**7-inch FPV quadcopter, ready built**

**Who needs it**
- Specialist drone shops, whose customers fly long distances by live video and film the flight.
- These pilots own batteries, goggles, radio and action camera, and do their own repairs.

**Goals**
- 3,000 craft a year, sold without battery.
- Mid-priced: shoppers compare prices, but a craft that breaks early comes back.

**Targets**
- 25 N of thrust from each of four rotors, in full-throttle bursts of a few seconds.
- Carries a battery of up to 650 g, about 50 mm tall, and a 160 g action camera.
- At most 600 g without these two.
- Ready to fly, aerials fitted and battery off, it goes into a case 450 x 450 x 150 mm inside.
- Flight camera tilts from level to 45 degrees up, set with a hand tool.
- On a flat floor it stands on something soft; no screw head touches.
- A corner broken in a crash is changed in the field with hex keys and no soldering, from few kinds of spares.
- A tug on the battery lead must not reach a soldered joint.
- Flown outdoors in dry weather, -10 to 40 °C.

**Must fit**
- 6S lithium battery, 25.2 V full, XT60 plug rated 60 A.
- 7-inch propellers with M5 seat; motors with four M3 screws on a 19 mm circle.
- Circuit boards on a 30.5 mm square, M3.
- 19 mm analog camera, M2 side screws.
- 5.8 GHz, 1.6 W video transmitter, M2 on a 20 mm square, with SMA aerial.
- 915 MHz control receiver.
- Action camera hinge: 3 mm fingers, M5 cross screw.

**The maker**
- A small shop for machined, moulded and electronic parts.
- It has no carbon-fibre laminate.
- Its moulds do not fill stiff plastics thinner than 1 mm.

The designer's answer:

**What full throttle asks**

Four rotors at 25 N give 100 N. With 0.52 kg of craft, 0.65 kg of battery and 0.16 kg of camera, 1.33 kg flies, so a burst loads everything on board at 100 / 1.33 = 75 m/s². Hovering needs only 3.3 N a rotor. The arms are therefore sized by the burst, and the supply has two cases: long cruising and a few seconds of full power.

**Placing four 7-inch discs**

The discs are 177.8 mm across and turn level with the top plate, so the body has to pass between them. A square layout with a 295 mm diagonal would leave just over 1 mm between blade tip and the plate's nose corner. I spread the motors to 223 mm across and 193 mm along, on the same diagonal. The corner then has 5.7 mm, and the front and rear discs stay 15 mm apart. Diagonal pairs turn the same way, which yaw control needs.

The battery lies on top. Slung below, it would need legs over 50 mm long. The craft stands instead on four soft ring feet under the motors, 9 mm below the arms. The lowest screw heads, at the nose, are 2.35 mm off the floor.

**Arms that can be changed**

A one-piece frame is stiff and simple, but one crash scraps it. Four separate arms are clamped between a 3 mm bottom plate and two 2 mm clamp plates, each by two M3 screws. Arms on opposite sides are mirror images, so a flat arm turned over serves both, and one spare fits every corner.

Without carbon laminate the choice is aluminium or phenolic laminate. Phenolic has about a ninth of the stiffness. The arms are 5 mm 7075-T6, 11.5 mm wide, with a ladder of slots that saves nearly 9 g each. The slots are narrow at the root, where the moment is largest:

- Stress at the first open section: 25 N x 103 mm / (6.9 x 5² / 6 mm³) = 90 MPa, about a fifth of yield.
- Lift at the motor, with a net width of about 6.5 mm: 25 x 110³ / (3 x 71,000 x 6.5 x 5³ / 12) = 2.3 mm. At 4 mm thick it would be 4.5 mm.

The bottom plate is also 7075, and the clamp plates are 6061. The top plate, camera plates and nose bumper carry less and are phenolic.

**A body 25 mm deep**

The speed controller and the flight controller stand one above the other on silicone grommets. With nuts, the stack ends 22 mm above the bottom plate. Posts of 20 mm would be too short; 25 mm leaves 3 mm under the top plate. The middle posts stand on arm and clamp plate and are 18 mm.

The transmitter sits in the rear bay over windows in the bottom plate. The receiver is taped under the top plate, 12.5 mm above it, away from its heat.

The video aerial is about 150 mm long. Upright, it would reach 178 mm above the floor and miss the case. Leaning back, 42 degrees above level, it ends at 133 mm. The control aerial lies across the tail.

**Motor and propeller**

Lifting 25 N with this disc takes at least √(25³ / (2 x 1.2 x 0.0248)) = 512 W. A motor wound for 1,300 rpm/V gives 60 / (2π x 1,300) = 7.35 mN m per ampere: 0.15 N m at a steady 20 A and 0.37 N m at 50 A. At 21,500 rpm the latter is 827 W, so the propeller must turn 62% of shaft power into useful lift. Back-EMF is then 16.5 V, which leaves 8.7 V of a full battery to drive the current.

The motor is an outrunner: a 28 x 7 mm stator with twelve teeth inside a bell with fourteen magnets, across a 0.23 mm gap. The propeller sits straight on the bell, without gears.

Two 6 x 12 x 4 mm bearings sit either side of a web in the aluminium base. Lift pulls the shaft up. A screw and washer under the shaft pass the pull through an O-ring into the lower bearing, which bears on the web's shoulder, so no glued joint carries it.

The steel ring, once nickel plated, is 0.02 to 0.07 mm tight on the aluminium bell cap. Cooling from 20 to -10 °C takes away 0.011 mm, so it stays tight.

**Current, and the 60 A plug**

Four motors at 827 W need at least 3,300 W / 25.2 V = 131 A, over twice the plug's rating. The pilots' batteries fix the plug, so the flight controller eases the throttle after 3 s above 60 A. Four motors at 20 A draw about 46 A by estimate, which the plug carries. There is no fuse in the motors' path, since a blown one drops the craft.

The battery leads and a 35 V capacitor are tied to a tongue on the rear clamp plate, so a tug should go into the frame. The receiver's plug has five ways and cannot enter the transmitter's 9 V socket. Motor leads run along the arms inside stuck-on ducts.

**Cameras**

The flight camera hangs between two upright plates on M2 screws that clamp it by friction. At 75 m/s² its 8 g, even if centred 5 mm off the pivot, would turn it with only 3 N mm. Two faces pressed at 100 N, with friction of 0.2 at 2 mm radius, hold 80 N mm. The plates are 0.08 mm taller than the posts, so the top plate pinches them and they do not rattle.

The action camera's lugs are part of a soft mount on the nose. Metal spacers in its screw holes keep the screws from crushing it.

**Making 3,000 a year**

- Arms and all plates but the clamp plates are routed from sheet, so outlines can change without tooling. Inside corners are at least 0.8 mm in radius for the cutter.
- Clamp plates and stator sheets are stamped.
- Posts, motor bases, bell caps, rings and shafts are turned. Both bearing seats and the stator's seat are cut in one chucking, which keeps the small air gap even.
- Guards, camera mount and tail mount are moulded in TPU with up to 1 degree of draft, and 3 degrees where the mould halves shut on each other.
- Propellers are moulded in polycarbonate. The 1 mm limit makes the outer blade thicker than I would like. The trailing edge still tapers to 0.3 mm, and must be made blunter if a trial moulding doesn't fill it.
- Bearings, magnets, cameras, radio units, aerials and fasteners are bought.

**Assembly and repair**

Motors are built first. Arms go on the bottom plate, then clamp plates and posts, then guards and motors. Leads are threaded through their ducts before soldering. The boards, transmitter, tail, camera and top plate follow, and the propellers come last, after a test without them.

To change an arm, the pilot takes out four motor screws and two root screws from below, peels off the duct and slides the arm out. Motor screws must be 10 mm long: a 12 mm screw would reach the winding.

A propeller comes off with a 5 mm hex key, which fits a socket in the top of its lock nut. A plain nut, 6.2 mm tall, would need an 8 mm spanner, since the shaft's end stands 7 mm above the propeller. The nut is 10 mm tall, which leaves the key 3 mm of socket.

**Check against the brief**

One change called for below, a plug in each motor's leads, is not yet in the model that follows, and it holds up its release, as does the battery plug's rating for bursts.

- Thrust of 25 N a rotor: to be tested. The torque is there, but the propeller's 62% is unproven. Bursts above 60 A last 3 s.
- Payload: met for the arms' static strength, at 90 MPa in a burst, a fifth of yield. Their fatigue at the slots' corners and the stress in the plates that clamp them have to be worked out. The discs leave 223 - 177.8 = 45 mm between them at the rear motors, so the buyer must still say how long and wide the battery is. The phenolic top plate and the soft camera mount are to be tested.
- Mass up to 600 g: about 520 g by estimate, over my own aim of 455 g; to be weighed.
- Case: met, at 401 x 395 x 133 mm in 450 x 450 x 150 mm.
- Camera tilt: met; the top plate allows -5 to 68 degrees.
- Soft standing: met on a flat floor, 2.35 mm under the lowest screws. Gravel can reach the nose screws.
- Field repair: met for an arm or a guard, with six screws, one kind of arm, fresh adhesive for the duct and thread lock for the screws; met for a propeller, with one hex key. Missed for a motor, whose leads are soldered to the speed controller. Each motor needs a three-pole plug in its leads for 20 A steady and 50 A in bursts, whose room and weight have to be worked out.
- Tug on the lead: to be tested.
- Interfaces: met in fit, with holes on 19, 20 and 30.5 mm, 19 mm between the camera plates, M5 shafts and 3.2 mm gaps for 3 mm fingers. Missed for the plug's current, at least 131 A in a burst against 60 A. Its heating in bursts is to be tested, and before release its maker must rate it for them, or the buyer choose a larger plug or less thrust.
- -10 to 40 °C: ring fit met in the cold; motor and board heat at 40 °C to be tested.
- Price: not costed. Machine times are needed too, to show whether the shop can make 3,000 a year.

Weak spots I accept: aluminium arms weigh more than carbon would and ring at about 64 Hz by estimate, to be measured. The stator sheet is 0.35 mm, which has three times the eddy loss of 0.2 mm. The bearings have shields only.

The propellers are unguarded, and can cut a hand if they start as the battery is plugged in. The flight controller therefore keeps the motors off until it has seen the radio's arm switch off, and then on with the throttle at zero.

design.py (build123d, millimetres) builds the pieces and their assembly, and ends with product, the parts list, where each made piece names the folder of its shop programs. Its other words: bodies: what moves as one, the first standing still; joins: how the copies of a body hold; joints: a tree, each at 0 in the pose drawn; holds_by: the pair that keeps a setting, or hand, or load; cables: drawn only; order: each copy with the way it comes from, and how far; show: about six seconds of the product at work; in_place: wound, tied or threaded where it sits; carries: the load of its use; yearly: how many are made in a year; spec: the ratings, loads, sizes and flows of such a product; drives: what moves each axis; tools: tool points with their payload; balances: it walks, flies, swims or balances; tolerances: datums, sizes and fits that matter, by piece. Part 1 of 2:

FILE: design.py
"""7-inch long-range FPV quadcopter. The nose points to -y; the craft's right side is -x."""

import functools
import math

from build123d import *


# ---- Frame. Outlines are (x, y, corner radius); symmetric ones are given for the half at +x.
# The shop has no woven carbon laminate. Arms, bottom plate and clamp plates, which carry the thrust, are black anodised aluminium with
# windows out of sight; top plate, camera plates and bumper, which see 20 MPa at most, are phenolic laminate
MOTOR_X, MOTOR_Y, ARM_ANGLE = 111.5, 96.5, 34
PLATE_T, ARM_T, THIN_T = 3, 5, 2
LONG_POST = 25
SHORT_POST = LONG_POST - ARM_T - THIN_T
M3_HEAD_D, M3_HEAD_H, M3_HOLE, M2_HOLE = 5.7, 1.65, 3.2, 2.2
SINK_D = 6.8  # takes an ISO 10642 M3 head
CUTTER_R, WINDOW_CORNER, EDGE_BREAK = 0.8, 1.7, 0.5  # least inside corners of a routed plate; chamfer of its upper edge
GUARD_DROP, GUARD_FOOT = 4.5, 4.5  # the guard's depth under the arm, and its foot's under that
Z_ARM = GUARD_DROP + GUARD_FOOT
Z_BOTTOM = Z_ARM - PLATE_T
Z_BUMPER = Z_BOTTOM - THIN_T
Z_MOTOR = Z_ARM + ARM_T
Z_CLAMPED = Z_MOTOR + THIN_T
Z_TOP = Z_ARM + LONG_POST
Z_DECK = Z_TOP + PLATE_T
NOSE_POST, MID_POST, TAIL_POST, ARM_NUT = (16, -69.5), (10, 34.5), (10, 84.5), (21, 26.5)
CLINCH_HOLE, CLINCH_D, CLINCH_H, CLINCH_SHANK = 4.2, 6.3, 1.5, 0.9
STACK = 30.5  # standard 30.5 x 30.5 M3 stack pattern
VTX_Y, VTX_HOLES = 61, 20  # standard 20 x 20 M2 pattern
POST_D, POST_WAIST, POST_GRIP, POST_TAPER, POST_EDGE, POST_THREAD = 6.2, 5.2, 6, 1, 0.3, 7

NOSE_EDGE = [(7, -81.5, 1.5), (8.5, -84, 1.5), (14, -83.5, 6), (20, -74, 12), (20, -66, 3)]
BOTTOM_EDGE = NOSE_EDGE + [
    (15, -61, 4), (15, -42, 6), (25.5, -30, 5), (25.5, -24, 4), (19.5, -19, 3), (19.5, -12, 4), (17, -8, 4),
    (17, 8, 4), (19.5, 12, 4), (19.5, 19, 3), (25.5, 24, 4), (25.5, 30, 5), (17, 39, 2), (19.5, 43, 3), (19.5, 48, 3),
    (15, 53, 4), (15, 68, 4), (19.5, 73, 4), (19.5, 79, 3), (15, 82, 3), (14.5, 90, 4), (7, 90, 3), (4, 86, 3)]
BUMPER_EDGE = [(7, -82, 1.5), (8.3, -84.5, 1.5), (14.3, -84, 6), (20.5, -74, 12), (20.5, -64.5, 4), (12, -63, 4), (7, -66, 4)]
NOSE_WINDOW = [(1, -78, 1), (7.5, -76, 3), (7.5, -69, 1), (1, -69, 1)]
BAY_WINDOW = [(1, -66, WINDOW_CORNER), (9, -66, 3), (12, -61, 3), (12, -43, 3), (4.5, -37, 2), (1, -37, WINDOW_CORNER)]
# Windows under the stack and the transmitter, for lightness and cooling
STACK_WINDOW = [(9, 1, 2), (9, 19, 4), (4, 24, 4)]
TAIL_WINDOWS = [[(5, 37, 3), (11.5, 42, 2), (11.5, 47.5, 2), (7, 47.5, 2), (7, 54, 2), (12, 54, 2), (12, VTX_Y - 1, 2)],
                [(12, VTX_Y + 1, 2), (12, 68, 2), (7, 68, 2), (7, 74.5, 2), (11.5, 74.5, 2), (11.5, 79, 2), (4, 83, 3)]]
CLAMP_EDGE = [(8.5, 29.5, 6), (22, 21, 4), (27, 27.5, 4), (12, 40, 5), (4, 37, 1.5)]
TIE_Y, TONGUE_W, TONGUE_END, TONGUE_EAR = 41.5, 8, 45.7, (1.2, 2)  # a tongue with two ears takes the battery leads' tie

TOP_NOSE = [(0, -68.5, 9), (7.5, -72, 5), (9.5, -77.5, 1.5), (16, -77, 5), (20.5, -72, 5), (20.5, -66.5, 4), (15.3, -61, 3),
            (15.3, -42, 3), (16.5, -39.5, 3), (16.5, -34, 6)]
TOP_WAIST = [(14, 23, 6), (16.5, 33, 6), (16.5, 40, 2), (14.6, 43, 2)]
TOP_EDGE = TOP_NOSE + [(14, -23, 6)] + TOP_WAIST + [
    (10.3, 68.5, 1.5), (14.8, 74.5, 1.5), (14, 88, 3), (7.7, 92, 0.8), (5, 82, 1.5), (0, 79, 3)]
TRUSS_INNER = [(1.5, 1.7, CUTTER_R), (10.5, 1.7, CUTTER_R), (1.5, 11.5, CUTTER_R)]
TRUSS_SIDE = [(10.3, 6.2, CUTTER_R), (10.3, 24.3, CUTTER_R), (2.2, 15.25, CUTTER_R)]
TRUSS_OUTER = [(1.5, 19, CUTTER_R), (8.8, 27, CUTTER_R), (1.5, 34.5, CUTTER_R)]
TAIL_WINDOW = [(0, 37, 1.5), (7.3, 41.5, 1.5), (4.5, 64, 1.5), (0, 66.8, 1.5)]
TAIL_EYE_Y, TAIL_EYE_D, TAIL_EYE_SCREWS = 73, 8, 13
PAD_T, PAD_HOLE = 1.5, 7
PAD_EDGE = [(0, -18.5, 0.8), (10, -29, 0.5), (14, -26.5, 0.5)] + TOP_WAIST + [(10.5, 67, 0.8), (4.7, 62.5, 0.8)] + TAIL_WINDOW[1::-1]

# Arm: u runs outward from the motor's axis, w across.
ARM_W, ARM_NECK, ARM_EYE_D, ARM_BUTT, ARM_GAP = 11.5, -16.5, 10, (33, 26), 0.15
ARM_HEAD = [(ARM_NECK, ARM_W / 2, 4), (-12.5, 7.5, 3), (-9.5, 11, 3), (-4.5, 11, 3), (-2, 9.3, 2), (2, 9.3, 2), (4.5, 11, 3),
            (9.5, 11, 3), (11.5, 8.8, 2), (20, 6.3, 20), (27.5, 0, 1.2)]
ARM_ROOT_OUT = [(-106, ARM_W / 2, 8), (-115, 10, 5), (-122, 10, 5)]  # under the clamp plate
ARM_ROOT_IN = [(-123, -4.5, 6), (-118, -12, 3), (-111.5, -12, 3), (-104, -ARM_W / 2, 6)]
ARM_WINDOW = [(11.5, -3, 1), (19, 0, 1), (11.5, 3, 1)]
# A ladder of slots under the leads, narrow where the moment is large: 25 N lifts a motor 2.3 mm at 90 MPa
ARM_SLOT_ENDS, ARM_SLOT_W, ARM_RIB = (-123, -106, -87, -67, -47, -28, -9), (3.8, 8.6), 2
COVER_FROM, COVER_LENGTH, COVER_W, COVER_H, COVER_WALL, COVER_R = -100, 70, 9.4, 3.8, 0.6, 1.6
COVER_RIBS, COVER_RIB_PITCH, COVER_RIB = 6, 1.1, (0.5, 0.15)
SLEEVE_FROM, SLEEVE_LENGTH, SLEEVE_W, SLEEVE_H, SLEEVE_WALL = -25, 12, 9, 3.6, 0.5

# Flight camera and its side plates; plate outlines are (y, height above the bottom plate, radius).
CAMERA_W = 19  # standard 19 mm micro camera with M2 side holes and an M12 lens
CAMERA_Y, CAMERA_H, CAMERA_TILT = -74, 14.8, 30
CAMERA_RANGE, CAMERA_USE = (-5, 68), (0, 45)  # the top plate stops the case one way and the capped lens the other
CAMERA_FRONT, CAMERA_BACK, LENS_D, LENS_REACH, CAP_D, CAP_BORE, CAP_LENGTH = 3, 8, 14, 11.7, 15.4, 13.7, 5
CAMERA_WASHER = (2.2, 5, 0.3)
TAB_LOW, TAB_HIGH, TAB_LENGTH, TAB_H, TAB_PLAY = -74, -55, 7, 2.7, 0.25  # the slots take the sheet as it is sold
CHEEK_PINCH = 0.08  # taller than the posts, so that the top plate's screws pinch it
CHEEK_X, CHEEK_FOOT, CHEEK_TOP = (CAMERA_W + THIN_T) / 2, -CHEEK_PINCH / 2, LONG_POST + CHEEK_PINCH / 2
CHEEK_EDGE = [(-82.5, CHEEK_FOOT, 0.5), (-66, CHEEK_FOOT, 0.5), (-66, 17, 3), (-62, 19.5, 3), (-45, 20, 3), (-39.5, 22.5, 1), (-39.5, CHEEK_TOP, 0.5),
              (-83.5, CHEEK_TOP, 1.5), (-88.5, 19, 1.5), (-85.5, 15.5, 3), (-78, 10.5, 2), (-79.5, 6, 4), (-82.5, 2, 1)]

# ---- Red TPU pieces. The shop prints no TPU, so they are moulded, with draft
DRAFT, SHUT_OFF = 1, 3  # a face with a window in it leans by SHUT_OFF, since the mould's halves shut on each other there
GUARD_WALL, GUARD_PLAY, GUARD_END, GUARD_RIM = 1.7, 0.15, -17.5, 0.6
GUARD_FLOOR, GUARD_FOOT_D, GUARD_EYE_D = 2.5, 12.4, 8.4  # the screw heads lie inside the skirt under this floor
MOUNT_T, MOUNT_SINK, MOUNT_BEVEL, HEAD_SEAT_D = 3, 1, 0.9, 6.2
SPACER_D, SPACER_HOLE = 4.5, 4.3  # a metal spacer in each screw hole takes the screw's load past the soft wall
MOUNT_EDGE = TOP_NOSE + [(15.2, -30.5, 2), (12.5, -28.3, 1.5), (4, -34.5, 4)]
LUG_Y, LUG_H, LUG_R = -58.5, 11, 7.3  # action camera standard: 3 mm fingers and gaps, M5 cross screw
LUG_MID, LUG_GAP, LUG_SIDE, LUG_HOLE, LUG_ROOT = 2.9, 3.2, 4.4, 5.2, 1.6
LUG_SEAT_D, LUG_SEAT, LUG_NUT_AF, LUG_NUT_DEPTH = 10, 0.8, 7.6, 3.2  # the pocket grips an ISO 4032 M5 nut, 8 across flats
STRAP_Y, STRAP_SLOT = -43.5, (15, 4)
SOCK_D, SOCK_BORE, SOCK_H, EYE_BORE = 9, 6, 21.5, 4.3  # the bores grip the posts and the antenna
EAR_X, EAR_T, EYE_Y, EYE_H, EYE_R, EAR_ROOT_H = 12.5, 3.4, 108.5, 5.5, 4.7, 9
WEDGE_W, WEDGE_ROOM, WEDGE_T, WEDGE_LIP = 17.5, 6.4, 2.5, 6

# ---- Antennas and plugs
SMA_D, SMA_PITCH, SMA_AF = 6.35, 0.706, 8  # SMA standard: 1/4-36 thread, 8 mm hexagon
SMA_FLANGE, SMA_SCREWS, SMA_BACK_D, SMA_HOLE = (16, 5.7, 1.6), 12.2, 4, 4.3  # standard two-hole SMA flange
TAPPING_D, TAPPING_LENGTH, PILOT_D, PILOT_DEPTH = 2.2, 6.5, 1.6, 6
ANTENNA_Y, ANTENNA_H, ANTENNA_LEAN = 93, 18, 42
ANTENNA_NUT, ANTENNA_THREAD, ANTENNA_START = 8, 5, 2
ANTENNA_SIDE = [(2.7, ANTENNA_START + ANTENNA_NUT), (2.7, 22), (2.3, 23), (2.3, 28), (1.9, 28.3), (1.9, 132), (2.8, 132.5), (2.8, 135), (4.5, 137.5),
                (7.6, 138.5), (7.5, 150.5), (6.7, 151.3)]
DIPOLE_BAR, DIPOLE_BAR_D, DIPOLE_SPAN, DIPOLE_D, DIPOLE_TIP, DIPOLE_TIP_D = 37, 4.5, 142, 1.6, 12, 2.6
XT60_W, XT60_T, XT60_PINS, XT60_NOSE, XT60_COVER = 15.8, 8.2, 7.2, 14, 10  # XT60 standard: 3.5 mm pins, 7.2 mm apart
XT60_LATCH_R, XT60_LATCH_Z = 2.6, 9  # the cover's round latch in each broad side
XT60_AT, XT60_AXIS, XT60_ACROSS = (-16.5, 106, Z_ARM + 38), (-0.3, 0.6, 0.75), (0.75, -0.4, 0.62)
VTX_SIZE, VTX_FOOT, VTX_BOARD, VTX_H, VTX_SMA_H, VTX_SMA_END = (28, 29), 2, 1.6, 8, 5.3, -25
VTX_PLUG_Y = 53
RX_SIZE, RX_AT, RX_TAPE = (11, 18, 3.5), (-8, 56), (4.5, 16, 1)  # taped under the top plate, 12 mm clear of the hot transmitter
ELBOW_Z, STUB_D, BOOT_BORE, BOOT_D, BOOT_LENGTH = 8.6, 3, 2.8, 3.6, 6

# ---- Motor 2807, 1300 rpm/V, 12 teeth and 14 poles. Heights are above the arm
KV, RATED_AMPS, PEAK_AMPS, FULL_RPM, FULL_THRUST = 1300, 20, 50, 21500, 25
FOOT_PCD = 19  # standard motor foot: four M3 on a 19 mm circle
FOOT_D, FOOT_W, FOOT_H, FOOT_DISC_D, FOOT_FILLET = 25, 6, 3, 17, 1.7
COLLAR_D, TUBE_D, TUBE_TOP, WEB_BORE, LEAD_IN = 15.6, 13.97, 12.5, 10.8, 0.3
BEARING_BORE, BEARING_D, BEARING_W, BEARING_RACE, BEARING_LOW, BEARING_PRESS = 6, 12, 4, 7.8, 2, 0.012
STATOR_D, STATOR_H, STATOR_Z, STATOR_BORE = 28, 7, 5.3, 14
NOTCH_D, COAT_T, COAT_BORE = 1.4, 0.2, 16  # a notch in the bore keys the sheets on the stacking mandrel; epoxy insulates the stack
SHEET_T = 0.35
SHEETS = round(STATOR_H / SHEET_T)
TEETH, TOOTH_W, YOKE_D, SHOE_T, SLOT_MOUTH, SLOT_R = 12, 2.4, 17, 0.9, 1.8, 0.3
TURN_FROM, TURN_W, TURN_BUILD = YOKE_D / 2 + COAT_T, 0.95, (0.8, 1.15, 1.4, 1.5)
POLES, MAGNET_W, MAGNET_T, GLUE_LINE = 14, 4.8, 1.2, 0.02  # the air gap is 0.23
RING_D, RING_BORE, RING_Z, RING_TOP, RING_PRESS = 33.4, 30.9, 4.8, 13.5, 0.06  # the wall carries half a pole's flux below the steel's knee
FINGER_H, MAGNET_PLAY, PUTTY_H = 3, 0.1, 2  # fingers of the cap's spigot stand between the magnets
MAGNET_TOP = STATOR_Z + STATOR_H
CAP_Z = MAGNET_TOP - FINGER_H
CAP_LIP_D, CAP_ROOF, CAP_ROOF_D, CAP_BAND, CAP_BROW_D, CAP_BROW, CAP_CROWN = 29.2, 14.7, 25.6, 13.8, 29.4, 15.8, 16.5
HUB_D, HUB_TOP = 13, 19.5
WINDOWS, WINDOW_IN, WINDOW_OUT, WINDOW_ARC, WINDOW_R = 5, 7.2, 14.3, 6.8, 2.1
SHAFT_D, SHAFT_Z, SHAFT_TOP, SHAFT_FLANGE_D, SHAFT_PRESS, SHAFT_THREAD_Z = 5, 1.2, 33.5, 7.5, 0.03, 25
SHAFT_HOLLOW, SHAFT_TAP, SHAFT_TAP_HOLE = 2, 6, (2.5, 17)  # hollow throughout
WASHER_D, WASHER_T, ORING_CORD = 8, 0.5, 1

# ---- Propeller 7 x 4, three blades. Rows: radius, leading edge, trailing edge, thickness, height of mid-chord, greatest rise
PROP_D, PROP_PITCH, BLADES = 177.8, 101.6, 3
PROP_HUB_D, PROP_HUB_H, PROP_BORE = 13.5, 7, 5.1  # standard M5 propeller seat; drilling the bore takes the mould's gate away
PROP_NUT_H, PROP_NUT_THREAD, PROP_NUT_SOCKET = 10, 6.2, 5.1  # a 5 mm hex key has 3 mm of socket above the shaft's end
BLADE_ROWS = [(3.5, 5, -5, 5.4, 3.4, 1.6), (7.5, 4.7, -4.5, 4.1, 3.4, 2.9), (11, 5.3, -5, 3.3, 3.4, 4.1), (17, 7.4, -6.6, 2.6, 3.1, 5.7),
              (25, 9.6, -7.7, 2.2, 2.8, 7), (35, 10.7, -8, 1.8, 2.8, 7), (45, 10.7, -7.5, 1.55, 3, 7), (55, 10, -6.8, 1.35, 3.2, 7),
              (65, 8.7, -6, 1.2, 3.4, 7), (75, 7, -5.2, 1.1, 3.6, 7), (83, 5.2, -4.4, 1.05, 3.7, 7), (90, 3.2, -3.7, 1.05, 3.8, 7)]
BLADE_NOSE, BLADE_LAND, BLADE_CAMBER = 0.45, 0.3, 0.03
BLADE_WALL, BLADE_TAPER = 1, 1  # the mould fills no thinner polycarbonate, so the trailing edge's taper is short
HUB_CORE_R, HUB_CORE_W, HUB_CORE_ARC, HUB_CORE_DEPTH = 4.6, 1.5, 70, 5.4  # pockets under the hub
BLADE_TIP = [(83, 7), (87, 2.5), (90, -5)]
# Diagonal rotors turn the same way, as yaw control needs. Side in x, side in y, hand (1 anticlockwise), first blade's angle
ROTORS = {1: (-1, 1, -1, 94), 2: (-1, -1, 1, 35), 3: (1, 1, 1, 105), 4: (1, -1, -1, 38)}

# ---- Board stack
BOARD_T, BOARD_HOLE, GROMMET_D, NUT_H = 1.6, 4, 6.3, 2.4
GROMMET_LOW, GROMMET_HIGH = (4.6, 4), (4, 1.4)  # flanges under and over each board
Z_ESC = Z_ARM + NUT_H + GROMMET_LOW[0]
Z_FC = Z_ESC + BOARD_T + GROMMET_LOW[1] + GROMMET_HIGH[0]
ESC_TOP, FC_TOP = Z_ESC + BOARD_T, Z_FC + BOARD_T
Z_STACK_NUT = FC_TOP + GROMMET_HIGH[1]
ESC_EDGE = [(19.5, -19.5, 4), (19.5, -12.5, 0.6), (22, -12.5, 0.8), (22, 12.5, 0.8), (19.5, 12.5, 0.6), (19.5, 19.5, 4), (11.5, 19.5, 1), (11.5, 26.4, 2)]
FC_SIZE, FC_CORNER = (39, 39), 4
PHASE_X, PHASE_YS, PHASE_HOLE, BATTERY_PAD = 20, (2, 6, 10), 1.6, (6, 22)
CAN_D, CAN_LENGTH, CAN_Y, CAN_LEGS, CAN_LEG_D, CAN_LEG_Y, CAN_LEG_BEND, CAN_HOLE = 10, 20, 26.5, 4, 0.6, 23, 1.5, 0.9
BEAD_D, BEAD_H, LEG_SLEEVE_D = 3, 2, 1.2
LEAD_D, BATTERY_LEAD_D, SIGNAL_D, BATTERY_HOLE = 2.2, 4.4, 0.9, 3.3  # 18, 12 and 28 AWG silicone wire
# One tie draws the capacitor onto the battery leads, and these onto a rubber saddle on the clamp plate's tongue
TIE_W, TIE_T, TIE_HEAD, SADDLE_D, SADDLE_H = 2.5, 0.9, (4.5, 3.5, 4.5), (8, 6.7), 3
TIED_LEAD = (BATTERY_LEAD_D / 2 + 0.1, Z_CLAMPED + SADDLE_H + BATTERY_LEAD_D / 2)
CAN_Z = TIED_LEAD[1] + math.sqrt(((CAN_D + BATTERY_LEAD_D) / 2) ** 2 - TIED_LEAD[0] ** 2)
USB_AT, USB_PEG_BACK, USB_PEGS, USB_PEG_D = (-16, -3), 2.605, 5.78, 0.65  # USB-C socket and its locating pegs
SH_PITCH, SH_HEIGHT, SH_MOUTH, SH_GRIP = 1, 2.8, 2.7, 2  # JST SH sockets and plugs
HARNESS_Y, CAMERA_SOCKET_Y, RADIO_SOCKET = -16.3, -16.3, (6, 16.3)

UP = (Align.CENTER, Align.CENTER, Align.MIN)
DOWN = (Align.CENTER, Align.CENTER, Align.MAX)


def outline(points):
    """A face through (x, y, corner radius) points."""
    with BuildSketch() as sketch:
        Polygon(*[p[:2] for p in points], align=None)
        for x, y, radius in points:
            if radius:
                fillet(sketch.vertices().sort_by_distance((x, y, 0))[0], radius)
    return sketch.sketch


def flipped(points, sx=-1, sy=1):
    return [(sx * x, sy * y, *rest) for x, y, *rest in points]


def symmetric(half):
    """The whole outline from its half at +x."""
    return half + [p for p in flipped(half)[::-1] if p[0]]


def pair(x, y):
    return [(x, y), (-x, y)]


def four(x, y):
    return pair(x, y) + pair(x, -y)


def on_arm(x, y):
    """A point of the frame in the coordinates of the rear left arm."""
    point = Vector(x - MOTOR_X, y - MOTOR_Y).rotate(Axis.Z, -ARM_ANGLE)
    return point.X, point.Y


def turned(profile):
    """A solid of revolution about z from (radius, z) points."""
    with BuildPart() as part:
        with BuildSketch(Plane.XZ):
            Polygon(*profile, align=None)
        revolve(axis=Axis.Z)
    return part.part


def tab_slots(y):
    """The two slots for the camera plates' tabs, with a relief across each end."""
    with BuildSketch() as sketch:
        with Locations(*pair(CHEEK_X, y)):
            Rectangle(THIN_T + TAB_PLAY, TAB_LENGTH + TAB_PLAY)
            with GridLocations(0, TAB_LENGTH + TAB_PLAY - 2.2 * CUTTER_R, 1, 2):
                SlotCenterToCenter(THIN_T + TAB_PLAY, 2.2 * CUTTER_R)
    return sketch.sketch


def truss(*triangles, ends=(1, -1)):
    return [outline(flipped(t, sx, sy)) for t in triangles for sx in (1, -1) for sy in ends]


# ---- Frame

def plate(edge, thickness):
    """A plate of a symmetric outline, with its upper edge chamfered."""
    with BuildPart() as part:
        extrude(outline(symmetric(edge)), thickness)
        chamfer(part.edges().group_by(Axis.Z)[-1], EDGE_BREAK)
    return part.part


def make_bottom_plate():
    with BuildPart() as part:
        add(plate(BOTTOM_EDGE, PLATE_T))
        with BuildSketch():
            add(truss(NOSE_WINDOW, BAY_WINDOW, ends=(1,)))
            add([outline(symmetric(half)) for half in (STACK_WINDOW, flipped(STACK_WINDOW, 1, -1), *TAIL_WINDOWS)])
            add(tab_slots(TAB_LOW))
        extrude(amount=PLATE_T, mode=Mode.SUBTRACT)
        with Locations(*pair(*NOSE_POST), *pair(*TAIL_POST), *four(*MID_POST), *four(*ARM_NUT), *four(STACK / 2, STACK / 2)):
            Hole(M3_HOLE / 2)
        with Locations((0, VTX_Y)):
            with GridLocations(STACK, STACK, 2, 2):
                Hole(M3_HOLE / 2)
            with GridLocations(VTX_HOLES, VTX_HOLES, 2, 2):
                Hole(M2_HOLE / 2)
    return part.part


def make_nose_bumper():
    with BuildPart() as part:
        add(plate(BUMPER_EDGE, THIN_T))
        with BuildSketch():
            add(truss(NOSE_WINDOW, ends=(1,)))
        extrude(amount=THIN_T, mode=Mode.SUBTRACT)
        with Locations(*pair(*NOSE_POST)):
            Hole(M3_HOLE / 2)
    return part.part


def make_clamp_plate():
    side, ear, neck = TONGUE_W / 2, TONGUE_W / 2 + TONGUE_EAR[0], TONGUE_END - TONGUE_EAR[1]
    with BuildPart() as part:
        extrude(outline(symmetric(CLAMP_EDGE + [(side, neck - 1, 1.5), (ear, neck, 1), (ear, TONGUE_END, 1)])), THIN_T)
        with Locations(*pair(*MID_POST)):
            Hole(M3_HOLE / 2)
        with Locations(*pair(*ARM_NUT)):
            Hole(CLINCH_HOLE / 2)
    return part.part


def make_top_plate():
    with BuildPart() as part:
        add(plate(TOP_EDGE, PLATE_T))
        with BuildSketch():
            add(truss(TRUSS_INNER, TRUSS_SIDE, TRUSS_OUTER))
            add([outline(symmetric(TAIL_WINDOW)), tab_slots(TAB_HIGH)])
        extrude(amount=PLATE_T, mode=Mode.SUBTRACT)
        with Locations(*pair(*NOSE_POST), *pair(MID_POST[0], -MID_POST[1])):
            Hole(M3_HOLE / 2)
        with Locations((0, TAIL_EYE_Y)):
            Hole(TAIL_EYE_D / 2)
            with GridLocations(TAIL_EYE_SCREWS, 0, 2, 1):
                Hole(M2_HOLE / 2)
        with Locations(Plane.XY.offset(PLATE_T)), Locations(*pair(*MID_POST), *pair(*TAIL_POST)):
            CounterSinkHole(M3_HOLE / 2, SINK_D / 2, counter_sink_angle=90)
    return part.part


def make_battery_pad():
    with BuildPart() as part:
        with BuildSketch():
            add(outline(symmetric(PAD_EDGE)))
            add(truss(TRUSS_INNER, TRUSS_SIDE) + truss(TRUSS_OUTER, ends=(1,)), mode=Mode.SUBTRACT)
        extrude(amount=PAD_T)
        with Locations(*pair(*MID_POST)):
            Hole(PAD_HOLE / 2)
    return part.part


def arm_outline(root_out, root_in):
    return outline(flipped(ARM_HEAD, 1, -1)[:-1] + ARM_HEAD[::-1] + root_out + root_in)


def arm_slot(start, end):
    """The slot between two ribs; the ladder's width grows evenly from the root to the motor."""
    first, last = ARM_SLOT_ENDS[0], ARM_SLOT_ENDS[-1]
    side = [(u, (ARM_SLOT_W[0] + (ARM_SLOT_W[1] - ARM_SLOT_W[0]) * (u - first) / (last - first)) / 2, WINDOW_CORNER)
            for u in (start + ARM_RIB / 2, end - ARM_RIB / 2)]
    return outline(side[::-1] + flipped(side, 1, -1))


def make_arm():
    """Two of the four lie face down. The roots butt on the craft's centre line."""
    butt = [(*on_arm(ARM_GAP, y), 1) for y in ARM_BUTT]
    with BuildPart() as part:
        with BuildSketch():
            add(arm_outline(ARM_ROOT_OUT + butt, ARM_ROOT_IN))
            add([outline(ARM_WINDOW), *map(arm_slot, ARM_SLOT_ENDS, ARM_SLOT_ENDS[1:])], mode=Mode.SUBTRACT)
        extrude(amount=ARM_T)
        Hole(ARM_EYE_D / 2)
        with PolarLocations(FOOT_PCD / 2, 4, 45):
            Hole(M3_HOLE / 2)
        with Locations(on_arm(*MID_POST), on_arm(*ARM_NUT)):
            Hole(M3_HOLE / 2)
    return part.part


def make_camera_plate():
    with BuildPart() as part:
        with BuildSketch():
            add(outline(CHEEK_EDGE))
            for y, h in ((TAB_LOW, CHEEK_FOOT), (TAB_HIGH, CHEEK_TOP)):
                with Locations((y, h)):
                    RectangleRounded(TAB_LENGTH, 2 * TAB_H, 0.5)
                    with GridLocations(TAB_LENGTH + 2.2 * CUTTER_R, 0, 2, 1):
                        Circle(1.1 * CUTTER_R, mode=Mode.SUBTRACT)
        extrude(amount=THIN_T)
        with Locations((CAMERA_Y, CAMERA_H)):
            Hole(M2_HOLE / 2)
    return part.part


def post_side(length):
    """A post's (radius, z) from its foot to its top: two knurled ends and a waist."""
    half = [(POST_D / 2 - POST_EDGE, 0), (POST_D / 2, POST_EDGE), (POST_D / 2, POST_GRIP), (POST_WAIST / 2, POST_GRIP + POST_TAPER)]
    return half + [(r, length - z) for r, z in half[::-1]]


def post(length):
    with BuildPart() as part:
        add(turned([(0, 0), *post_side(length), (0, length)]))
        Hole(2.5 / 2)
        with Locations((0, 0, POST_THREAD), (0, 0, length)):
            Cylinder(3 / 2, POST_THREAD, align=DOWN, mode=Mode.SUBTRACT)
    return part.part


def make_long_post():
    return post(LONG_POST)


def make_short_post():
    return post(SHORT_POST)


def make_wire_cover():
    """A ribbed duct along z with an adhesive back at y = 0."""
    def arch(inset):
        return outline(symmetric([(COVER_W / 2 - inset, inset, 0.3), (COVER_W / 2 - inset, COVER_H - inset, COVER_R - inset)]))
    with BuildPart() as part:
        with BuildSketch():
            add(arch(0))
            with Locations((0, COVER_H)), GridLocations(COVER_RIB_PITCH, 0, COVER_RIBS, 1):
                Rectangle(COVER_RIB[0], 2 * COVER_RIB[1])
            add(arch(COVER_WALL), mode=Mode.SUBTRACT)
        extrude(amount=COVER_LENGTH)
    return part.part


# ---- TPU pieces

def guard_outline(grow):
    """The arm's head, grown all round, with a stub of its neck."""
    stub = 2 * GUARD_END
    with BuildSketch() as sketch:
        add(arm_outline([(stub, ARM_W / 2, 0)], [(stub, -ARM_W / 2, 0)]))
        offset(amount=grow)
    return sketch.sketch


GUARD_MOUTH = Plane.YZ.offset(GUARD_END).rotated((0, SHUT_OFF, 0))  # the walls' ends, on both sides of the arm


def guard_pocket():
    return extrude(guard_outline(GUARD_PLAY), ARM_T, taper=-DRAFT)


def make_motor_guard():
    """Its origin is on the arm's underside. The craft stands and lands on the four ring feet."""
    pocket, lean = guard_pocket(), Z_ARM * math.tan(math.radians(DRAFT))
    with BuildPart() as hollow:
        extrude(Plane.XY.offset(-GUARD_DROP) * guard_outline(GUARD_PLAY), GUARD_DROP - GUARD_FLOOR, taper=DRAFT)
        split(bisect_by=Plane.YZ.offset(GUARD_END + GUARD_WALL).rotated((0, DRAFT, 0)))
    with BuildPart() as part:
        extrude(Plane.XY.offset(ARM_T) * guard_outline(GUARD_PLAY + GUARD_WALL), -ARM_T - GUARD_DROP, taper=DRAFT)
        chamfer(part.edges().group_by(Axis.Z)[-1], GUARD_RIM)
        split(bisect_by=Plane.YZ.offset(GUARD_END).rotated((0, -DRAFT, 0)))
        split(bisect_by=GUARD_MOUTH)
        add([pocket, hollow.part], mode=Mode.SUBTRACT)
        Cone(GUARD_FOOT_D / 2 - lean, GUARD_FOOT_D / 2, Z_ARM, align=DOWN)
        Cone(GUARD_EYE_D / 2 + lean, GUARD_EYE_D / 2, Z_ARM, align=DOWN, mode=Mode.SUBTRACT)
        fillet(part.edges().group_by(Axis.Z)[0], GUARD_RIM)
        with PolarLocations(FOOT_PCD / 2, 4, 45):
            Hole(SPACER_HOLE / 2)
    return part.part


LUG_OUT = LUG_MID / 2 + LUG_GAP + LUG_SIDE


def lug_cores():
    """What the two side cores take from the lugs: the screw's hole with its seat, and the nut's pocket."""
    axis = Plane((0, LUG_Y, LUG_H), (0, 1, 0), (1, 0, 0))
    with BuildPart() as screw_side:
        for start, d in ((LUG_NUT_DEPTH - LUG_OUT, LUG_HOLE), (LUG_OUT - LUG_SEAT, LUG_SEAT_D)):
            with Locations(axis.offset(start)):
                Cylinder(d / 2, 4 * LUG_OUT, align=UP)
    with BuildPart() as nut_side:
        with BuildSketch(axis.offset(LUG_NUT_DEPTH - LUG_OUT)):
            RegularPolygon(LUG_NUT_AF / 2, 6, major_radius=False)
        extrude(amount=-4 * LUG_OUT)
    return screw_side.part, nut_side.part


def make_action_camera_mount():
    cores, top = lug_cores(), LUG_H + LUG_R
    lean = math.tan(math.radians(DRAFT / 2)) * top
    with BuildPart() as lugs:
        with BuildSketch(Plane.YZ):
            with Locations((LUG_Y, LUG_H)):
                Circle(LUG_R)
            Polygon((LUG_Y - LUG_R - 0.5, 0), (LUG_Y + LUG_R + 0.5, 0), (LUG_Y + LUG_R, LUG_H), (LUG_Y - LUG_R, LUG_H), align=None)
        extrude(amount=LUG_OUT + LUG_ROOT, both=True)
        with BuildSketch(Plane.XZ):
            add(outline(symmetric([(LUG_MID / 2, 0, 0), (LUG_MID / 2 - lean, top, 0)])))
            add(truss([(LUG_OUT - LUG_SIDE, 0, 0), (LUG_OUT + LUG_ROOT, 0, 0), (LUG_OUT + LUG_ROOT, MOUNT_T, 0), (LUG_OUT, MOUNT_T, 0.9 * LUG_ROOT),
                       (LUG_OUT - lean, top, 0), (LUG_OUT - LUG_SIDE + lean, top, 0)], ends=(1,)))
        extrude(amount=-2 * LUG_Y, mode=Mode.INTERSECT)
    with BuildPart() as part:
        extrude(outline(symmetric(MOUNT_EDGE)), MOUNT_T)
        chamfer(part.edges().group_by(Axis.Z)[-1], MOUNT_BEVEL)
        with BuildSketch(), Locations((0, STRAP_Y)):
            RectangleRounded(*STRAP_SLOT, 1)
        extrude(amount=MOUNT_T, mode=Mode.SUBTRACT)
        with Locations(Plane.XY.offset(MOUNT_T)), Locations(*pair(*NOSE_POST), *pair(MID_POST[0], -MID_POST[1])):
            CounterBoreHole(SPACER_HOLE / 2, HEAD_SEAT_D / 2, MOUNT_SINK)
        add(lugs.part)
        add(cores, mode=Mode.SUBTRACT)
    return part.part


ANTENNA_WAY = Vector(0, 1, 0).rotate(Axis.X, ANTENNA_LEAN)
ANTENNA_SEAT = Plane((0, ANTENNA_Y, ANTENNA_H), (1, 0, 0), ANTENNA_WAY)  # on the tail mount


def drafted(sketch, height, taper=DRAFT):
    """A prism from the tail mount's parting at the eyes' height, narrowing away from it."""
    return extrude(Plane.XY.offset(EYE_H) * sketch, height - EYE_H, taper=taper, mode=Mode.PRIVATE)


def wedge(width, taper, under=0):
    """A block under the slanted antenna seat, or under a plane further down; its front and back lean by SHUT_OFF."""
    front, lip = TAIL_POST[1], ANTENNA_Y + WEDGE_LIP * math.sin(math.radians(ANTENNA_LEAN))
    with BuildSketch() as foot:
        Polygon(*pair(width / 2, lip), *pair(-width / 2, front), align=None)
    with BuildPart() as part:
        add(drafted(foot.sketch, SOCK_H, taper))
        split(bisect_by=ANTENNA_SEAT.offset(-under), keep=Keep.BOTTOM)
        for y, way in ((front, 1), (lip, -1)):
            split(bisect_by=Plane((0, y, EYE_H), z_dir=Vector(0, way, 0).rotate(Axis.X, -way * SHUT_OFF)))
    return part.part


def wedge_room():
    """The room under the antenna seat, for the socket's lead; the flange's screws go into its sides."""
    return wedge(WEDGE_ROOM, DRAFT / 2, WEDGE_T)


def make_tail_mount():
    block, room = wedge(WEDGE_W, DRAFT), wedge_room()
    with BuildSketch() as socks:
        with Locations(*pair(*TAIL_POST)):
            Circle(SOCK_D / 2)
    with BuildSketch() as ear_strips:
        with Locations(*pair(EAR_X, EYE_Y)):
            Rectangle(EAR_T, 3 * (EYE_Y - TAIL_POST[1]))
    with BuildPart() as ears:
        with BuildSketch(Plane.YZ):
            Polygon((TAIL_POST[1], 0), (EYE_Y, EYE_H - EYE_R), (EYE_Y, EYE_H + EYE_R / 2), (TAIL_POST[1], EAR_ROOT_H), align=None)
            with Locations((EYE_Y, EYE_H)):
                Circle(EYE_R)
                Circle(EYE_BORE / 2, mode=Mode.SUBTRACT)
        extrude(amount=2 * EAR_X, both=True)
        add(drafted(ear_strips.sketch, SOCK_H) + drafted(ear_strips.sketch, -1), mode=Mode.INTERSECT)
    with BuildPart() as part:
        add(block)
        add(room, mode=Mode.SUBTRACT)
        with Locations(ANTENNA_SEAT):
            Hole(SMA_HOLE / 2, WEDGE_T)
            with GridLocations(SMA_SCREWS, 0, 2, 1):
                Hole(PILOT_D / 2, PILOT_DEPTH)
        add([drafted(socks.sketch, SOCK_H, DRAFT / 2), drafted(socks.sketch, 0, DRAFT / 2), ears.part])
        with Locations(*pair(*TAIL_POST)):
            Hole(SOCK_BORE / 2)
    return part.part


# ---- Motor

def base_outline():
    with BuildSketch() as sketch:
        for angle in (45, -45):
            Rectangle(2 * FOOT_D, FOOT_W, rotation=angle)
        Circle(FOOT_DISC_D / 2)
        fillet([v for v in sketch.vertices() if Vector(v).length < FOOT_D / 2], FOOT_FILLET)
    return sketch.sketch


BASE_SIDE = [(FOOT_D / 2, 0), (FOOT_D / 2, FOOT_H), (COLLAR_D / 2, FOOT_H), (COLLAR_D / 2, STATOR_Z), (TUBE_D / 2, STATOR_Z),
             (TUBE_D / 2, TUBE_TOP - LEAD_IN), (TUBE_D / 2 - LEAD_IN, TUBE_TOP)]
HOUSING_R = (BEARING_D - BEARING_PRESS) / 2
BASE_BORE = [(HOUSING_R + LEAD_IN, TUBE_TOP), (HOUSING_R, TUBE_TOP - LEAD_IN), (HOUSING_R, TUBE_TOP - BEARING_W),
             (WEB_BORE / 2, TUBE_TOP - BEARING_W), (WEB_BORE / 2, BEARING_LOW + BEARING_W), (HOUSING_R, BEARING_LOW + BEARING_W),
             (HOUSING_R, LEAD_IN), (HOUSING_R + LEAD_IN, 0)]


def make_motor_base():
    with BuildPart() as part:
        add(turned(BASE_SIDE + BASE_BORE))
        extrude(base_outline(), TUBE_TOP, mode=Mode.INTERSECT)
        with PolarLocations(FOOT_PCD / 2, 4, 45):
            Hole(3 / 2)
    return part.part


def stator_slots(coat=0):
    """The winding rooms between the teeth, each open to the rim, bare or inside a coat."""
    with BuildSketch() as rooms:
        Circle(STATOR_D / 2 - SHOE_T - coat)
        Circle(YOKE_D / 2 + coat, mode=Mode.SUBTRACT)
        with PolarLocations(STATOR_D / 4, TEETH):
            Rectangle(STATOR_D / 2, TOOTH_W + 2 * coat, mode=Mode.SUBTRACT)
        fillet(rooms.vertices(), SLOT_R - coat)
        with PolarLocations(STATOR_D / 2 - SHOE_T / 2, TEETH, 180 / TEETH):
            Rectangle(3 * SHOE_T, SLOT_MOUTH - 2 * coat)
    return rooms.sketch


def stator_face(bore, coat=0):
    with BuildSketch() as sketch:
        Circle(STATOR_D / 2)
        Circle(bore / 2, mode=Mode.SUBTRACT)
        add(stator_slots(coat), mode=Mode.SUBTRACT)
    return sketch.sketch


def make_lamination():
    with BuildPart() as part:
        extrude(stator_face(STATOR_BORE), SHEET_T)
        with Locations((STATOR_BORE / 2, 0)):
            Hole(NOTCH_D / 2)
    return part.part


def make_stator_coat():
    """Lines the slots and both ends of the stack, about its middle plane; bore, seat and pole faces stay bare."""
    with BuildPart() as part:
        extrude(stator_face(COAT_BORE, COAT_T), STATOR_H / 2 + COAT_T, both=True)
        extrude(stator_face(STATOR_BORE), STATOR_H / 2, both=True, mode=Mode.SUBTRACT)
    return part.part


def make_winding():
    """Twelve coils on the coated teeth and the ring of links under them, about the stator's middle plane."""
    wide, high = TOOTH_W + 2 * COAT_T, STATOR_H + 2 * COAT_T
    with BuildPart() as coil:
        for k, build in enumerate(TURN_BUILD):
            with BuildPart() as turn:
                with BuildSketch(Plane.YZ.offset(TURN_FROM + k * TURN_W)):
                    RectangleRounded(wide + 2 * build, high + 2 * build, 1.1 * build)
                extrude(amount=TURN_W)
                chamfer(turn.edges().filter_by(Axis.X, reverse=True), 0.3 * TURN_W)
        Box(STATOR_D, wide, high, mode=Mode.SUBTRACT)
    with BuildPart() as part:
        with PolarLocations(0, TEETH):
            add(coil.part)
        with BuildSketch(Plane.XY.offset(-high / 2 - 0.3)):
            Circle(TURN_FROM + TURN_W / 2)
            Circle(TURN_FROM - TURN_W / 2, mode=Mode.SUBTRACT)
        extrude(amount=-0.8)
    return part.part


def make_magnet():
    with BuildPart() as part:
        with BuildSketch():
            Circle(RING_BORE / 2 - GLUE_LINE)
            Circle(RING_BORE / 2 - GLUE_LINE - MAGNET_T, mode=Mode.SUBTRACT)
            Rectangle(RING_D, MAGNET_W, align=(Align.MIN, Align.CENTER), mode=Mode.INTERSECT)
        extrude(amount=STATOR_H)
    return part.part


def make_balancing_putty():
    """A dab between two magnets. Its place and amount are found for each bell on the balancer, to G6.3."""
    with BuildPart() as part:
        add(ring(CAP_LIP_D, RING_BORE, PUTTY_H))
        Box(RING_D, 0.9, PUTTY_H, align=(Align.MIN, Align.CENTER, Align.MIN), mode=Mode.INTERSECT)
    return part.part


def make_flux_ring():
    with BuildPart() as part:
        with BuildSketch(Plane.XY.offset(RING_Z)):
            Circle(RING_D / 2)
            Circle(RING_BORE / 2, mode=Mode.SUBTRACT)
        extrude(amount=RING_TOP - RING_Z)
        chamfer(part.edges().filter_by(GeomType.CIRCLE).group_by(Axis.Z)[-1], LEAD_IN / 2)
    return part.part


def cap_window():
    """The window toward +x: an arc about the rim, closed by the rim's own arc."""
    with BuildSketch() as sketch:
        with Locations((WINDOW_IN + WINDOW_ARC, 0)):
            Circle(WINDOW_ARC)
        Circle(WINDOW_OUT, mode=Mode.INTERSECT)
        fillet([v for v in sketch.vertices() if abs(v.Y) > WINDOW_R], WINDOW_R)
    return sketch.sketch


SPIGOT_R = (RING_BORE + RING_PRESS) / 2
CAP_RIM = [(SPIGOT_R - LEAD_IN / 2, CAP_Z), (SPIGOT_R, CAP_Z + LEAD_IN / 2), (SPIGOT_R, RING_TOP), (RING_D / 2, RING_TOP)]
CAP_TOP = [(RING_D / 2, CAP_BAND), (CAP_BROW_D / 2, CAP_BROW), (HUB_D / 2, CAP_CROWN), (HUB_D / 2, HUB_TOP - LEAD_IN), (HUB_D / 2 - LEAD_IN, HUB_TOP)]
CAP_INSIDE = [(SHAFT_D / 2, CAP_ROOF + LEAD_IN), (SHAFT_D / 2 + LEAD_IN, CAP_ROOF), (CAP_ROOF_D / 2, CAP_ROOF), (CAP_LIP_D / 2, RING_TOP), (CAP_LIP_D / 2, CAP_Z)]


def make_bell_cap():
    window = cap_window()
    with BuildPart() as part:
        add(turned(CAP_RIM + CAP_TOP + [(SHAFT_D / 2, HUB_TOP)] + CAP_INSIDE))
        with BuildSketch(), PolarLocations(0, WINDOWS):
            add(window)
        extrude(amount=HUB_TOP, mode=Mode.SUBTRACT)
        with BuildSketch(Plane.XY.offset(CAP_Z)), PolarLocations(RING_BORE / 2, POLES):
            Rectangle(3 * MAGNET_T, MAGNET_W + MAGNET_PLAY)
        extrude(amount=FINGER_H, mode=Mode.SUBTRACT)
    return part.part


JOURNAL_R, SEAT_R = BEARING_BORE / 2, (SHAFT_D + SHAFT_PRESS) / 2
SHAFT_SIDE = [(JOURNAL_R - LEAD_IN, SHAFT_Z), (JOURNAL_R, SHAFT_Z + LEAD_IN), (JOURNAL_R, TUBE_TOP), (SHAFT_FLANGE_D / 2, TUBE_TOP),
              (SHAFT_FLANGE_D / 2, CAP_ROOF), (SEAT_R, CAP_ROOF), (SEAT_R, HUB_TOP - LEAD_IN), (SHAFT_D / 2, HUB_TOP),
              (SHAFT_D / 2, SHAFT_TOP - 2 * LEAD_IN), (SHAFT_D / 2 - 2 * LEAD_IN, SHAFT_TOP)]


def make_motor_shaft():
    with BuildPart() as part:
        add(turned([(0, SHAFT_Z), *SHAFT_SIDE, (0, SHAFT_TOP)]))
        Hole(SHAFT_HOLLOW / 2)
        with Locations((0, 0, SHAFT_Z)):
            Cylinder(3 / 2, SHAFT_TAP, align=UP, mode=Mode.SUBTRACT)
            Cylinder(SHAFT_TAP_HOLE[0] / 2, SHAFT_TAP_HOLE[1], align=UP, mode=Mode.SUBTRACT)
    return part.part


# ---- Propellers

def mean_line(row, t):
    """The point at the fraction t of a blade section's chord, from the leading edge."""
    r, lead, trail, _, middle, most = row
    chord = lead - trail
    rise = min(chord * PROP_PITCH / (2 * math.pi * r), most)
    return Vector(r, lead - t * chord, middle + rise * (0.5 - t) + 4 * BLADE_CAMBER * chord * t * (1 - t))


def blade_section(row):
    """A round nose, a cambered body that swells from the least wall to the row's thickness, and a taper to the trailing edge."""
    chord, stations = row[1] - row[2], (0, 0.1, 0.3, 0.55, 0.8, 1)
    first, last = BLADE_NOSE / chord, 1 - BLADE_TAPER / chord
    half = [Vector(0, 0, BLADE_WALL + (row[3] - BLADE_WALL) * 6.75 * s * (1 - s) ** 2) / 2 for s in stations]
    back, face = ([mean_line(row, first + s * (last - first)) + side * h for s, h in zip(stations, half)] for side in (1, -1))
    tail = [back[-1], *(mean_line(row, 1) + Vector(0, 0, side * BLADE_LAND / 2) for side in (1, -1)), face[-1]]
    return Face(Wire([Edge.make_spline(back, parameters=stations), *map(Edge.make_line, tail, tail[1:]),
                      Edge.make_spline(face, parameters=stations), Edge.make_three_point_arc(face[0], mean_line(row, 0), back[0])]))

def hub_cores():
    with BuildPart() as part:
        with BuildSketch():
            for k in range(BLADES):
                SlotArc(Edge.make_circle(HUB_CORE_R, start_angle=-HUB_CORE_ARC / 2, end_angle=HUB_CORE_ARC / 2).rotate(Axis.Z, (k + 0.5) * 360 / BLADES), HUB_CORE_W)
        extrude(amount=HUB_CORE_DEPTH, taper=DRAFT)
    return part.part


@functools.cache
def make_anticlockwise_propeller():
    cores = hub_cores()
    with BuildPart() as blade:
        loft([blade_section(row) for row in BLADE_ROWS])
        with BuildSketch():
            Circle(PROP_D / 2)
            add(outline([(*BLADE_TIP[0], 0), (*BLADE_TIP[1], 8), (*BLADE_TIP[2], 0), (PROP_D, 0, 0)]), mode=Mode.SUBTRACT)
        extrude(amount=2 * PROP_HUB_H, both=True, mode=Mode.INTERSECT)
    with BuildPart() as part:
        with BuildSketch():
            Circle(PROP_HUB_D / 2)
        extrude(amount=PROP_HUB_H, taper=DRAFT)
        with PolarLocations(0, BLADES):
            add(blade.part)
        Hole(PROP_BORE / 2)
        add(cores, mode=Mode.SUBTRACT)
    return part.part


def make_clockwise_propeller():
    with BuildPart() as part:
        add(make_anticlockwise_propeller())
        mirror(about=Plane.XZ, mode=Mode.REPLACE)
    return part.part


# ---- Boards, bare

PHASE_PADS = [point for y in PHASE_YS for point in four(PHASE_X, y)]


def make_speed_controller():
    with BuildPart() as part:
        extrude(outline(symmetric(ESC_EDGE)), BOARD_T)
        with GridLocations(STACK, STACK, 2, 2):
            Hole(BOARD_HOLE / 2)
        with Locations(*pair(CAN_LEGS / 2, CAN_LEG_Y)):
            Hole(CAN_HOLE / 2)
        with Locations(*pair(*BATTERY_PAD)):
            Hole(BATTERY_HOLE / 2)
        with Locations(*PHASE_PADS):
            Hole(PHASE_HOLE / 2)
    return part.part


def make_flight_controller():
    with BuildPart() as part:
        with BuildSketch():
            RectangleRounded(*FC_SIZE, FC_CORNER)
        extrude(amount=BOARD_T)
        with GridLocations(STACK, STACK, 2, 2):
            Hole(BOARD_HOLE / 2)
        with Locations((USB_AT[0] + USB_PEG_BACK, USB_AT[1])), GridLocations(0, USB_PEGS, 1, 2):
            Hole(USB_PEG_D / 2)
    return part.part


# ---- Bought parts

def hexagon(across_flats, height, z=0):
    with BuildPart() as part:
        with BuildSketch(Plane.XY.offset(z)):
            RegularPolygon(across_flats / 2, 6, major_radius=False, rotation=30)
        extrude(amount=height)
        corner = across_flats / math.sqrt(3)
        add(turned([(0, z), (across_flats / 2, z), (corner + 0.1, z + 0.4), (corner + 0.1, z + height - 0.4), (across_flats / 2, z + height), (0, z + height)]), mode=Mode.INTERSECT)
    return part.part


def ring(bore, outside, height):
    return turned([(bore / 2, 0), (outside / 2, 0), (outside / 2, height), (bore / 2, height)])


def bearing_ring(bore, outside):
    with BuildPart() as part:
        add(ring(bore, outside, BEARING_W))
        chamfer(part.edges().filter_by(GeomType.CIRCLE), 0.2)
    return part.part


def screw(d, length, head, key, socket_from):
    with BuildPart() as part:
        add(turned([(0, -length), (d / 2 - 0.3, -length), (d / 2, 0.3 - length), *head, (0, head[-1][1])]))
        with BuildSketch(Plane.XY.offset(socket_from)):
            RegularPolygon(key / 2, 6, major_radius=False)
        extrude(amount=d, mode=Mode.SUBTRACT)
    return part.part


def button_screw(length):
    return screw(3, length, [(1.5, 0), (M3_HEAD_D / 2, 0), (M3_HEAD_D / 2, 0.25), (2.6, 0.7), (2, 1.25), (1.3, M3_HEAD_H)], 2, 0.5)


def make_countersunk_screw():
    return screw(3, 8, [(1.5, -1.86), (3.36, 0)], 2, -1.3)


def m2_screw(length):
    return screw(2, length, [(1, 0), (2, 0), (2, 0.7), (1.7, 1.25), (1.2, 1.6)], 1.3, 0.6)


def make_tapping_screw():
    r = TAPPING_D / 2
    with BuildPart() as part:
        add(turned([(0, -TAPPING_LENGTH), (0.2, -TAPPING_LENGTH), (r, 1.8 - TAPPING_LENGTH), (r, 0), (2.1, 0), (2.1, 1), (1.4, 1.8), (0, 1.8)]))
        for angle in (0, 90):
            with Locations((0, 0, 1.8)):
                Box(2, 0.5, 2, rotation=(0, 0, angle), mode=Mode.SUBTRACT)
    return part.part


def make_stack_nut():
    with BuildPart() as part:
        add(hexagon(5.5, NUT_H))
        Hole(3 / 2)
    return part.part


def make_press_nut():
    return turned([(1.5, -CLINCH_SHANK), (CLINCH_HOLE / 2, -CLINCH_SHANK), (CLINCH_HOLE / 2, 0), (CLINCH_D / 2, 0), (CLINCH_D / 2, CLINCH_H), (1.5, CLINCH_H)])


def make_propeller_nut():
    with BuildPart() as part:
        add(turned([(0, 0), (5.6, 0), (5.6, 0.7), (3.9, 1.5), (3.9, PROP_NUT_H - 0.4), (3.5, PROP_NUT_H), (0, PROP_NUT_H)]))
        add(hexagon(8, 3.7, 0.8))
        Hole(SHAFT_D / 2)
        with BuildSketch(Plane.XY.offset(PROP_NUT_H)):
            RegularPolygon(PROP_NUT_SOCKET / 2, 6, major_radius=False)
        extrude(amount=PROP_NUT_THREAD - PROP_NUT_H, mode=Mode.SUBTRACT)
    return part.part


def make_o_ring():
    with BuildPart() as part:
        Torus((BEARING_BORE + ORING_CORD) / 2, ORING_CORD / 2)
    return part.part


def grommet(under, over):
    r, top = GROMMET_D / 2, BOARD_T + over
    return turned([(1.5, -under), (r - 0.4, -under), (r, 0.4 - under), (r, 0), (BOARD_HOLE / 2, 0), (BOARD_HOLE / 2, BOARD_T),
                   (r, BOARD_T), (r, top - 0.4), (r - 0.4, top), (1.5, top)])


def make_capacitor():
    """Lies along y; its origin is on the speed controller's underside."""
    height = CAN_Z - Z_ESC
    with BuildPart() as part:
        with Locations(Plane((0, CAN_Y, height), z_dir=(0, 1, 0))):
            Cylinder(CAN_D / 2, CAN_LENGTH, align=UP)
        fillet(part.edges().filter_by(GeomType.CIRCLE), 0.7)
        for x, y in pair(CAN_LEGS / 2, CAN_LEG_Y):
            with BuildLine() as leg:
                FilletPolyline((x, y, -0.6), (x, y, height), (x, CAN_Y + 1, height), radius=CAN_LEG_BEND)
            with BuildSketch(Plane((x, y, -0.6))):
                Circle(CAN_LEG_D / 2)
            sweep(path=leg.line)
    return part.part


def make_leg_sleeve():
    return ring(CAN_LEG_D, LEG_SLEEVE_D, CAN_Z - CAN_LEG_BEND - ESC_TOP)


def make_lead_saddle():
    return turned([(0, 0), (SADDLE_D[0] / 2, 0), (SADDLE_D[1] / 2, -SADDLE_H), (0, -SADDLE_H)])


def make_solder_bead():
    with BuildPart() as part:
        Cylinder(BEAD_D / 2, BEAD_H, align=UP)
        fillet(part.edges().group_by(Axis.Z)[-1], 0.45 * BEAD_D)
    return part.part


def make_lead_sleeve():
    with BuildPart() as part:
        with BuildSketch(Plane.YZ), Locations((0, SLEEVE_H / 2)):
            SlotOverall(SLEEVE_W, SLEEVE_H)
            SlotOverall(SLEEVE_W - 2 * SLEEVE_WALL, SLEEVE_H - 2 * SLEEVE_WALL, mode=Mode.SUBTRACT)
        extrude(amount=SLEEVE_LENGTH)
    return part.part


def make_camera():
    """Looks along z, and tilts about x."""
    with BuildPart() as part:
        with BuildSketch(Plane.XY.offset(-CAMERA_BACK)):
            RectangleRounded(CAMERA_W, CAMERA_W, 1.5)
        extrude(amount=CAMERA_BACK + CAMERA_FRONT)
        add(turned([(0, 0), (LENS_D / 2, 0), (LENS_D / 2, CAMERA_FRONT + 2), (6, CAMERA_FRONT + 2), (6, LENS_REACH - CAP_LENGTH),
                    (LENS_D / 2, LENS_REACH - CAP_LENGTH), (LENS_D / 2, LENS_REACH), (5, LENS_REACH), (4, LENS_REACH - 1), (0, LENS_REACH - 0.2)]))
        with Locations(Plane.YZ.offset(CAMERA_W / 2), Plane.ZY.offset(CAMERA_W / 2)):
            Hole(2 / 2, 4)
    return part.part


def make_lens_cap():
    top, rim = LENS_REACH + 0.8, LENS_REACH + 0.8 - CAP_LENGTH
    return turned([(0, LENS_REACH), (CAP_BORE / 2, LENS_REACH), (CAP_BORE / 2, rim), (CAP_D / 2, rim), (CAP_D / 2, top - 0.4),
                   (CAP_D / 2 - 0.4, top), (6.6, top), (6.4, top - 0.2), (0, top - 0.2)])


def make_video_transmitter():
    with BuildPart() as part:
        with BuildSketch(Plane.XY.offset(VTX_FOOT)):
            RectangleRounded(*VTX_SIZE, 2)
        extrude(amount=VTX_H - VTX_FOOT)
        with Locations((-VTX_SIZE[0] / 5, 2 * SH_GRIP, VTX_H)), GridLocations(2.5, 0, 5, 1):
            Box(1.3, VTX_SIZE[1], 2 * VTX_BOARD, mode=Mode.SUBTRACT)
        with GridLocations(VTX_HOLES, VTX_HOLES, 2, 2):
            Cylinder(2.2, VTX_FOOT, align=UP)
            Cylinder(2 / 2, 2 * VTX_FOOT, align=UP, mode=Mode.SUBTRACT)
    return part.part


VTX_SMA = Plane((-VTX_SIZE[0] / 2, 0, VTX_SMA_H), (0, 1, 0), (-1, 0, 0))
SMA_REACH, SOCKET_END, SOCKET_BACK = -VTX_SMA_END - VTX_SIZE[0] / 2, ANTENNA_START + ANTENNA_THREAD, WEDGE_T + 3


def make_transmitter_socket():
    with BuildPart() as part:
        Box(SMA_D, SMA_D, 2, align=UP)
        Cylinder(SMA_D / 2, SMA_REACH, align=UP)
    return part.part


def make_angled_plug():
    """Along z from the socket's mouth; the lead leaves toward x."""
    with BuildPart() as part:
        add(turned([(0, -ANTENNA_THREAD), (SMA_AF / 2, -ANTENNA_THREAD), (SMA_AF / 2, 0), (2.3, 0), (2.3, 6), (0, 6)]))
        add(hexagon(SMA_AF, 5.5, -1.7))
        Cylinder(SMA_D / 2, ANTENNA_THREAD, align=DOWN, mode=Mode.SUBTRACT)
        with Locations((0, 0, ELBOW_Z)):
            Box(SMA_D, SMA_D, SMA_D)
            Cylinder(STUB_D / 2, SMA_D, rotation=(0, 90, 0), align=UP)
    return part.part


def make_antenna_socket():
    """Its flange lies on z = 0, and the flange's two screws take the antenna's tightening torque."""
    with BuildPart() as part:
        with BuildSketch():
            RectangleRounded(*SMA_FLANGE[:2], 2)
        extrude(amount=SMA_FLANGE[2])
        with GridLocations(SMA_SCREWS, 0, 2, 1):
            Hole((TAPPING_D + 0.3) / 2)
        Cylinder(SMA_D / 2, SOCKET_END, align=UP)
        Cylinder(SMA_BACK_D / 2, SOCKET_BACK, align=DOWN)
    return part.part


def make_antenna_nut():
    with BuildPart() as part:
        Cylinder(SMA_AF / 2 - 0.2, ANTENNA_NUT - 1, align=UP)
        add(hexagon(SMA_AF, 5.5, 1.5))
        Cylinder(2.7, ANTENNA_NUT, align=UP)
        Cylinder(SMA_D / 2, ANTENNA_THREAD, align=UP, mode=Mode.SUBTRACT)
    return part.part


def make_video_antenna():
    return turned([(0, ANTENNA_SIDE[0][1]), *ANTENNA_SIDE, (0, ANTENNA_SIDE[-1][1])])


def make_receiver_antenna():
    half = [(DIPOLE_BAR_D / 2, DIPOLE_BAR / 2 - 0.5), (DIPOLE_BAR_D / 2 - 0.5, DIPOLE_BAR / 2), (DIPOLE_D / 2, DIPOLE_BAR / 2),
            (DIPOLE_D / 2, DIPOLE_SPAN / 2 - DIPOLE_TIP), (DIPOLE_TIP_D / 2, DIPOLE_SPAN / 2 - DIPOLE_TIP + 1), (DIPOLE_TIP_D / 2, DIPOLE_SPAN / 2), (0, DIPOLE_SPAN / 2)]
    return turned(flipped(half, 1, -1)[::-1] + half)


def make_receiver():
    with BuildPart() as part:
        Box(*RX_SIZE, align=UP)
        fillet(part.edges().filter_by(Axis.Y), 0.8)
    return part.part


def make_foam_tape():
    with BuildPart() as part:
        Box(*RX_TAPE, align=UP)
    return part.part


def signal_plug(ways):
    """Stands on its socket's mouth, along z."""
    with BuildPart() as part:
        Box((ways + 2) * SH_PITCH, SH_HEIGHT, SH_GRIP, align=UP)
        with Locations((0, 0, SH_GRIP)), GridLocations(SH_PITCH, 0, ways, 1):
            Box(0.8 * SH_PITCH, 1.2, SH_GRIP / 2, align=DOWN, mode=Mode.SUBTRACT)
    return part.part
